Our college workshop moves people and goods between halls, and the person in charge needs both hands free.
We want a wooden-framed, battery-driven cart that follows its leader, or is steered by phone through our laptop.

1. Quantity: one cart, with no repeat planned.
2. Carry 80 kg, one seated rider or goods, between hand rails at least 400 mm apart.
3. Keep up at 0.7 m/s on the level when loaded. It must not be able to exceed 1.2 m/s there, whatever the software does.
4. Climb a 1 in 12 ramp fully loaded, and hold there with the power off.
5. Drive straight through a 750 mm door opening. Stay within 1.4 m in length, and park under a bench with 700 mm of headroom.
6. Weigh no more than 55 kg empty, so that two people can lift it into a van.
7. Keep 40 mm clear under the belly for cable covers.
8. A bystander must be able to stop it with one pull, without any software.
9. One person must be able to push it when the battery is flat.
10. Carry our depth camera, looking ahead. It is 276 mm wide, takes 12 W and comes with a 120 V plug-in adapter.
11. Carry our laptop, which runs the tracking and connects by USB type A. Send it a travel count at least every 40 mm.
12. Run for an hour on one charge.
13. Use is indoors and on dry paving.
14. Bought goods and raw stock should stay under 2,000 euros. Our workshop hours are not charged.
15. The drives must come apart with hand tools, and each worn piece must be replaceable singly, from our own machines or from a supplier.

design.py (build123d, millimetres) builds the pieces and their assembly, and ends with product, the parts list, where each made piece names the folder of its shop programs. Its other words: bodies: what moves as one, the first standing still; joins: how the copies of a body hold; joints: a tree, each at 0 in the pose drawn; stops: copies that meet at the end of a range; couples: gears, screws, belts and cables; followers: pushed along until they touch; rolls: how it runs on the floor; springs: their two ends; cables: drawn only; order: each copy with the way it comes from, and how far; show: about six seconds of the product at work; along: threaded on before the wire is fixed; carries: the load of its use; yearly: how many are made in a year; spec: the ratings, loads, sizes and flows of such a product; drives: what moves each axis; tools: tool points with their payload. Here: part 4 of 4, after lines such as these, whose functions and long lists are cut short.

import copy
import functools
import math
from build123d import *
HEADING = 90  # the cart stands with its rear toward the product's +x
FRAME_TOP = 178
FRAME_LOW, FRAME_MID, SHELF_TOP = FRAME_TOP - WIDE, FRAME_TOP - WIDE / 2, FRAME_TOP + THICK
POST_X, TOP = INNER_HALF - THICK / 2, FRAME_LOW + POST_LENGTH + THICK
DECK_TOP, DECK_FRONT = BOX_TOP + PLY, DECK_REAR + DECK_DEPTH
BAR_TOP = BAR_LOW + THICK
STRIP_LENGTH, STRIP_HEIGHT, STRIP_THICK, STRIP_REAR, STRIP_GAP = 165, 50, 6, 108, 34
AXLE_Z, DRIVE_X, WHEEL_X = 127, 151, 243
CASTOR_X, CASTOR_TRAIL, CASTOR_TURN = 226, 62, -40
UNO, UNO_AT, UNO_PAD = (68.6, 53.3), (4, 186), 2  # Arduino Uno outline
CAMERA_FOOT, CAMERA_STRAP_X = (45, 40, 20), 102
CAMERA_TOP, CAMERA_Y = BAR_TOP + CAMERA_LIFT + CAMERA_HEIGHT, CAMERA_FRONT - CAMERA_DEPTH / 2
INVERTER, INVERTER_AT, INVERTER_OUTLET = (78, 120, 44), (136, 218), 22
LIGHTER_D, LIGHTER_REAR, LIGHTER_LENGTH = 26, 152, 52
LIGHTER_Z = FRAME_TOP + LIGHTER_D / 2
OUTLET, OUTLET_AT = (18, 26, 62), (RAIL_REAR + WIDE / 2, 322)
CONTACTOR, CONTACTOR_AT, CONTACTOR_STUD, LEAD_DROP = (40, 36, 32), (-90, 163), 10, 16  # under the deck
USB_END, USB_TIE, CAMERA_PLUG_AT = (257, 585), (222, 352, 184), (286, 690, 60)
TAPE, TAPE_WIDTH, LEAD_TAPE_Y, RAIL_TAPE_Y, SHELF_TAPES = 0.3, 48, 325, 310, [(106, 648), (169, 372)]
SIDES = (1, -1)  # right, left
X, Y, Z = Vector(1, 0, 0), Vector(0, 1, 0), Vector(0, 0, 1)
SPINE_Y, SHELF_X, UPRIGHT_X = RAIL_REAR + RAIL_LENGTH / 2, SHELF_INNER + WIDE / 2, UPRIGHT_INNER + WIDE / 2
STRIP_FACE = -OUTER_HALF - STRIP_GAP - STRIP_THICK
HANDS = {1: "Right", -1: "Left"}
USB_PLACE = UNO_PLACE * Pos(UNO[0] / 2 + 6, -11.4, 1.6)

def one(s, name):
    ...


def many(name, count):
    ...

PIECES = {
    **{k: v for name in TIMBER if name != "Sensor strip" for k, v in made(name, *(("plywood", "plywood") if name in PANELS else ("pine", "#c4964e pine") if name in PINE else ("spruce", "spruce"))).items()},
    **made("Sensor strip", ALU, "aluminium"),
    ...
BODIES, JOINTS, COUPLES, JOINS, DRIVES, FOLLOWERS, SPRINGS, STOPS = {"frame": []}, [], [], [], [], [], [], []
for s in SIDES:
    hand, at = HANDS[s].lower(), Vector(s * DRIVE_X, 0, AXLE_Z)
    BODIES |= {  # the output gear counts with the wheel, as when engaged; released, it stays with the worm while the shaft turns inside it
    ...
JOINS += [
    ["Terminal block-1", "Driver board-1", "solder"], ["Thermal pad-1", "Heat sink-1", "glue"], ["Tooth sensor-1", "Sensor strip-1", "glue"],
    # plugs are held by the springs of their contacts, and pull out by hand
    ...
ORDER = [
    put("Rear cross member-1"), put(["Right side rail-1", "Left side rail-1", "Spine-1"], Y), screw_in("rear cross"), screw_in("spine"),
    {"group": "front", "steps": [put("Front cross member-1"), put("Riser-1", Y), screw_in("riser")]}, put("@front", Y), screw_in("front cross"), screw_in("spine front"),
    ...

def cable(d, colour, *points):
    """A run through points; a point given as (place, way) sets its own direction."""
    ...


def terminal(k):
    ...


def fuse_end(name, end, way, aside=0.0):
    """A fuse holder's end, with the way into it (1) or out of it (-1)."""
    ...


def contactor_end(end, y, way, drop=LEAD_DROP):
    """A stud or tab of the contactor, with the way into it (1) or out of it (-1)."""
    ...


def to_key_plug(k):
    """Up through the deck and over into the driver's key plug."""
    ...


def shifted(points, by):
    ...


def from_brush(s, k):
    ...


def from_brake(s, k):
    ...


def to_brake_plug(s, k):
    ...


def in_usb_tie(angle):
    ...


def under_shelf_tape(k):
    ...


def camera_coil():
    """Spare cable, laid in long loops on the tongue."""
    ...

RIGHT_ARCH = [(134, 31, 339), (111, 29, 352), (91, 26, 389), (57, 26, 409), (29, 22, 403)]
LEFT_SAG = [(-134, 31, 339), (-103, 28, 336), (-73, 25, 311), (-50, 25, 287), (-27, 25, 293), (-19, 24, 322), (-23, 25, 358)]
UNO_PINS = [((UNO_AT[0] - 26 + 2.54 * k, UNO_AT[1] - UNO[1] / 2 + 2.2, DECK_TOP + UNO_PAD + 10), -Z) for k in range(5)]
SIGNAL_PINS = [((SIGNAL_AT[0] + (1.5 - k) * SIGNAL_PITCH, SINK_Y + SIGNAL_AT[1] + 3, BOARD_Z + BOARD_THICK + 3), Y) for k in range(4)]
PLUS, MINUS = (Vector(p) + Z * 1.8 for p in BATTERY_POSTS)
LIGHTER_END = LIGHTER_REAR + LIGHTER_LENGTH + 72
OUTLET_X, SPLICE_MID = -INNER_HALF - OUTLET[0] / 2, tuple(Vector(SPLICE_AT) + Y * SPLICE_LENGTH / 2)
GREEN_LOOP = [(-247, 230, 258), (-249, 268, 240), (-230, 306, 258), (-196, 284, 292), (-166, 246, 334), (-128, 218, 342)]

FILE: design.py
def from_outlet(k):
    """One core of the green lead, from the outlet to under the deck."""
    return [((OUTLET_X + 1.3 * k, OUTLET_AT[0], OUTLET_AT[1] - OUTLET[2] / 2), -Z), *shifted(GREEN_LOOP, (1.3 * k, 0, 0.6 * k))]


# 12 V, 38 A rated and 80 A for 5 s, in 6 mm2: battery plus > 50 A fuse > contactor > splice > driver B+; driver B- > battery minus.
#   Each motor: two half bridges on the driver, a red and a black lead of 3.3 mm2 from its terminals to the brushes. It takes 19 A rated and would take 63 A at stall:
#   a shunt and a comparator chop it at 40 A, and the driver's controller lowers that to 19 A after 5 s or when the bridges are hot.
# 12 V, 0.4 A, the stop: 10 A fuse and driver's minus > the two poles of the outlet on the left post > fused plug > contactor's coil. The plug's cores reach nothing but that coil.
# 12 V, 1.3 A, the key: 3 A fuse on the driver > key plug > contactor's auxiliary contact > key plug > both brakes, the gate drivers and the 5 V regulator. With that contact open the motors can't feed it,
#   Each brake: a switch on the driver, two leads to its plug
# 12 V, 2 A: battery > 10 A fuse > lighter socket > fused plug > inverter (120 V, 15 W) > adapter (12 V, 1.1 A) > depth camera.
# 5 V, 0.1 A: the driver's regulator > diode > controller > tooth sensor at the left encoder ring; the controller sends the driver one PWM signal for each motor.
# USB joins controller and camera to a laptop, which rides on the shelf boards and is not part of the cart.
CABLES = [
    cable(4.2, "white", tuple(MINUS + Vector(-3, -4, 0)), (-152, 36, 514), (-176, -5, 486), (-177, -35, 452), (-160, -55, 414), (-122, -66, 397), (-82, -28, 376), (-36, 10, 374), (-4, 28, 379), terminal(3)),
    cable(4.2, "white", tuple(PLUS + Vector(0, 5, 0)), (-134, 240, 500), (-128, 248, 440), (-146, 242, 372), (-172, 226, 338), (-192, 200, 335), (-194, 181, 335), fuse_end("Fuse holder", -1, 1)),
    cable(4.2, "white", fuse_end("Fuse holder", 1, -1), contactor_end(-1, CONTACTOR_STUD, 1)),
    cable(4.2, "white", contactor_end(-1, -CONTACTOR_STUD, -1), (-150, 151, 340), (-190, 140, 334), (-213, 118, 308), (SPLICE_MID, -Y)),
    cable(4.2, "white", (SPLICE_MID, -Y), (-214, 58, 306), (-196, 32, 346), (-140, 32, 362), (-92, 20, 375), (-53, 22, 385), (-16, 30, 386), terminal(2)),
    cable(2.6, "#1d3329", *from_outlet(1), (-80, 200, 340), (-58, 180, 330), (-52, 156, 330), (-42, 154, 334), fuse_end("Lighter fuse holder", -1, 1, 3.5)),
    cable(2.6, "#1d3329", *from_outlet(-1), (-80, 197, 337), (-60, 178, 326), (-46, 148, 328), (-16, 140, 336), *to_key_plug(1)),
    *[cable(2.6, "#1d3329", ((OUTLET_X, OUTLET_AT[0] - OUTLET[1] / 2 - 32, OUTLET_AT[1] + 1.3 * k), -Y), *shifted([(-243, 142, 304), (-230, 112, 298), (-214, 110, 316), (-186, 144, 326), (-140, 160, 323)], (0, k, 1.3 * k)),
            contactor_end(-1, 2 * k, 1, CONTACTOR[2] - 6)) for k in SIDES],
    cable(2, "red", contactor_end(1, 5, -1), (-58, 165, 338), (-46, 151, 341), (-16, 143, 342), *to_key_plug(0)),
    cable(2, "red", contactor_end(1, -5, -1), (-46, 148, 338), (-16, 140, 340), *to_key_plug(-1)),
    cable(3.4, "red", *from_brush(1, 1), *shifted(RIGHT_ARCH, (2, 3, 2)), (20, 30, 385), terminal(5)),
    cable(3.4, "black", *from_brush(1, -1), *shifted(RIGHT_ARCH, (-2, -2, -2)), (12, 28, 384), terminal(4)),
    cable(3.4, "red", *from_brush(-1, 1), *shifted(LEFT_SAG, (0, -3, 0)), (-21, 36, 377), terminal(0)),
    cable(3.4, "black", *from_brush(-1, -1), *shifted(LEFT_SAG, (5, 2, 2)), (-13, 37, 377), terminal(1)),
    *[cable(1.4, "black", *from_brake(1, k), *shifted(RIGHT_ARCH[:4], (0, 6 + k, 3)), *to_brake_plug(1, k)) for k in SIDES],
    *[cable(1.4, "black", *from_brake(-1, k), *shifted(LEFT_SAG, (0, 6 + k, 4)), (-28, 36, 385), *to_brake_plug(-1, k)) for k in SIDES],
    cable(3, "red", tuple(PLUS + Vector(4, 3, 0)), (-108, 232, 494), (-77, 245, 430), (-70, 240, 361), (-48, 220, 338), fuse_end("Lighter fuse holder", 1, 1)),
    cable(3, "red", fuse_end("Lighter fuse holder", -1, -1), (-35, 155, 322), (-30, 152, 282), (-18, 132, 238), (-4, 114, 203), ((0, LIGHTER_REAR - 12, LIGHTER_Z), Y)),
    cable(3, "black", tuple(MINUS + Vector(1, -5, 0)), (-150, 32, 508), (-156, 10, 480), (-148, -2, 450), (-149, -18, 416), (-122, -35, 405), (-98, -25, 386), (-88, -2, 342), (-58, 14, 304), (-36, 66, 268), (-34, 125, 222), (-32, 158, 196),
          ((1 - LIGHTER_D / 2, LIGHTER_REAR + 18, LIGHTER_Z), X)),
    cable(4, "black", ((0, LIGHTER_END, LIGHTER_Z), Y), ((-5, LEAD_TAPE_Y - 25, FRAME_TOP + 4), Y), ((-5, LEAD_TAPE_Y + 25, FRAME_TOP + 4), Y), (14, 372, 183), (36, 348, 186), (44, 270, 198), (56, 205, 222),
          ((INVERTER_AT[0] - INVERTER[0] / 2, INVERTER_AT[1] - 42, SHELF_TOP + 18), X)),
    *[cable(1.4, colour, SIGNAL_PINS[k], (-14 - 3 * k, 128 - k, 381 + k), (-40 - 3 * k, 140, 385 + k), (UNO_PINS[k][0][0] - 9, 154, 389 + k), UNO_PINS[k]) for k, colour in enumerate(("#1f8a62", "red", "#1f8a62", "#1f8a62"))],
    cable(2.5, "black", ((STRIP_FACE + STRIP_THICK + 4, STRIP_REAR + 22, AXLE_Z), Y), (-298, 152, 150), (-282, 156, 184), (-235, 162, 186), (-197, 160, 205), (-165, 152, 250), (-146, 174, 300), (-124, 200, 334), (-80, 214, 347), (-40, 230, 347), (-33, 240, 372),
          (-28, 224, 390), ((UNO_AT[0] - 26, UNO_AT[1] + UNO[1] / 2 - 2.2, DECK_TOP + UNO_PAD + 10), -Z)),
    cable(4, "white", (tuple((USB_PLACE * Pos(35, 0, 5.5)).position), X), (130, 184, 372), (168, 228, 368), (188, 280, 305), (206, 318, 216), in_usb_tie(90), (256, 392, 184), (286, 352, 188), (252, 312, 186), in_usb_tie(-30),
          (212, 385, 140), (212, 360, 104), (214, 322, 140), in_usb_tie(210), (246, 450, 184), ((USB_END[0], USB_END[1] - 24, FRAME_TOP + 4), Y)),
    cable(4.5, "black", ((-32, CAMERA_Y - CAMERA_FOOT[1] + 2, BAR_TOP + 5), -Y), (-48, 876, 306), (-46, 848, 298), *camera_coil(), (116, 752, 268), (106, 706, 224), *under_shelf_tape(0), (133, 525, 219), (165, 433, 219), *under_shelf_tape(1),
          ((INVERTER_AT[0] + INVERTER_OUTLET, INVERTER_AT[1] + INVERTER[1] / 2 + 42, SHELF_TOP + 20), -Y)),
    cable(4, "black", (106, 706, 224), (140, 690, 220), (185, 690, 221), (230, 686, 204), (270, 690, 187), (285, 691, 160), (tuple(Vector(CAMERA_PLUG_AT) + Z * 24), -Z)),
]


def headed(item):
    """Turns every place and direction in it from the cart's axes into the product's."""
    if isinstance(item, dict):
        return {key: headed(value) for key, value in item.items()}
    if not isinstance(item, (list, tuple, Vector)):
        return item
    if len(tuple(item)) == 3 and all(isinstance(v, (int, float)) for v in item):
        return [round(v, 5) + 0 for v in Vector(*item).rotate(Axis.Z, HEADING)]
    return [headed(value) for value in item]


product = {
    "name": "Wooden follow-me cart, a wheeled mobile robot",
    "yearly": 1,
    "pieces": PIECES, "bodies": BODIES, "joins": JOINS, "joints": headed(JOINTS), "stops": STOPS, "couples": COUPLES, "followers": FOLLOWERS, "springs": headed(SPRINGS), "drives": DRIVES,
    "rolls": {"along": headed(Y), "wheels": [[f"{HANDS[s].lower()} wheel", one(s, "Drive tyre")] for s in SIDES]},
    "tools": [{"on": "Shelf board-1", "at": headed([SHELF_X, 350, SHELF_TOP]), "payload_kg": 80}],
    "carries": [{"on": many("Shelf board", 2), "newtons": 800}],
    "cables": headed(CABLES), "order": headed(ORDER),
    "show": [
        {"move": {"roll": 200, "right castor": -90 - CASTOR_TURN, "left castor": -90 - CASTOR_TURN, "right castor wheel": -105, "left castor wheel": -105}, "seconds": 1},
        {"move": {"roll": 1100, "right castor wheel": -590, "left castor wheel": -590}, "seconds": 2.5},
        {"move": {"roll": 900, "right castor": 90 - CASTOR_TURN, "left castor": 90 - CASTOR_TURN}, "seconds": 1},
        {"move": {"roll": 0, "right castor wheel": -1070, "left castor wheel": -1070}, "seconds": 2}],
    "spec": {"grams": 45000, "volts": 12, "size": [None, None, TOP]},
}
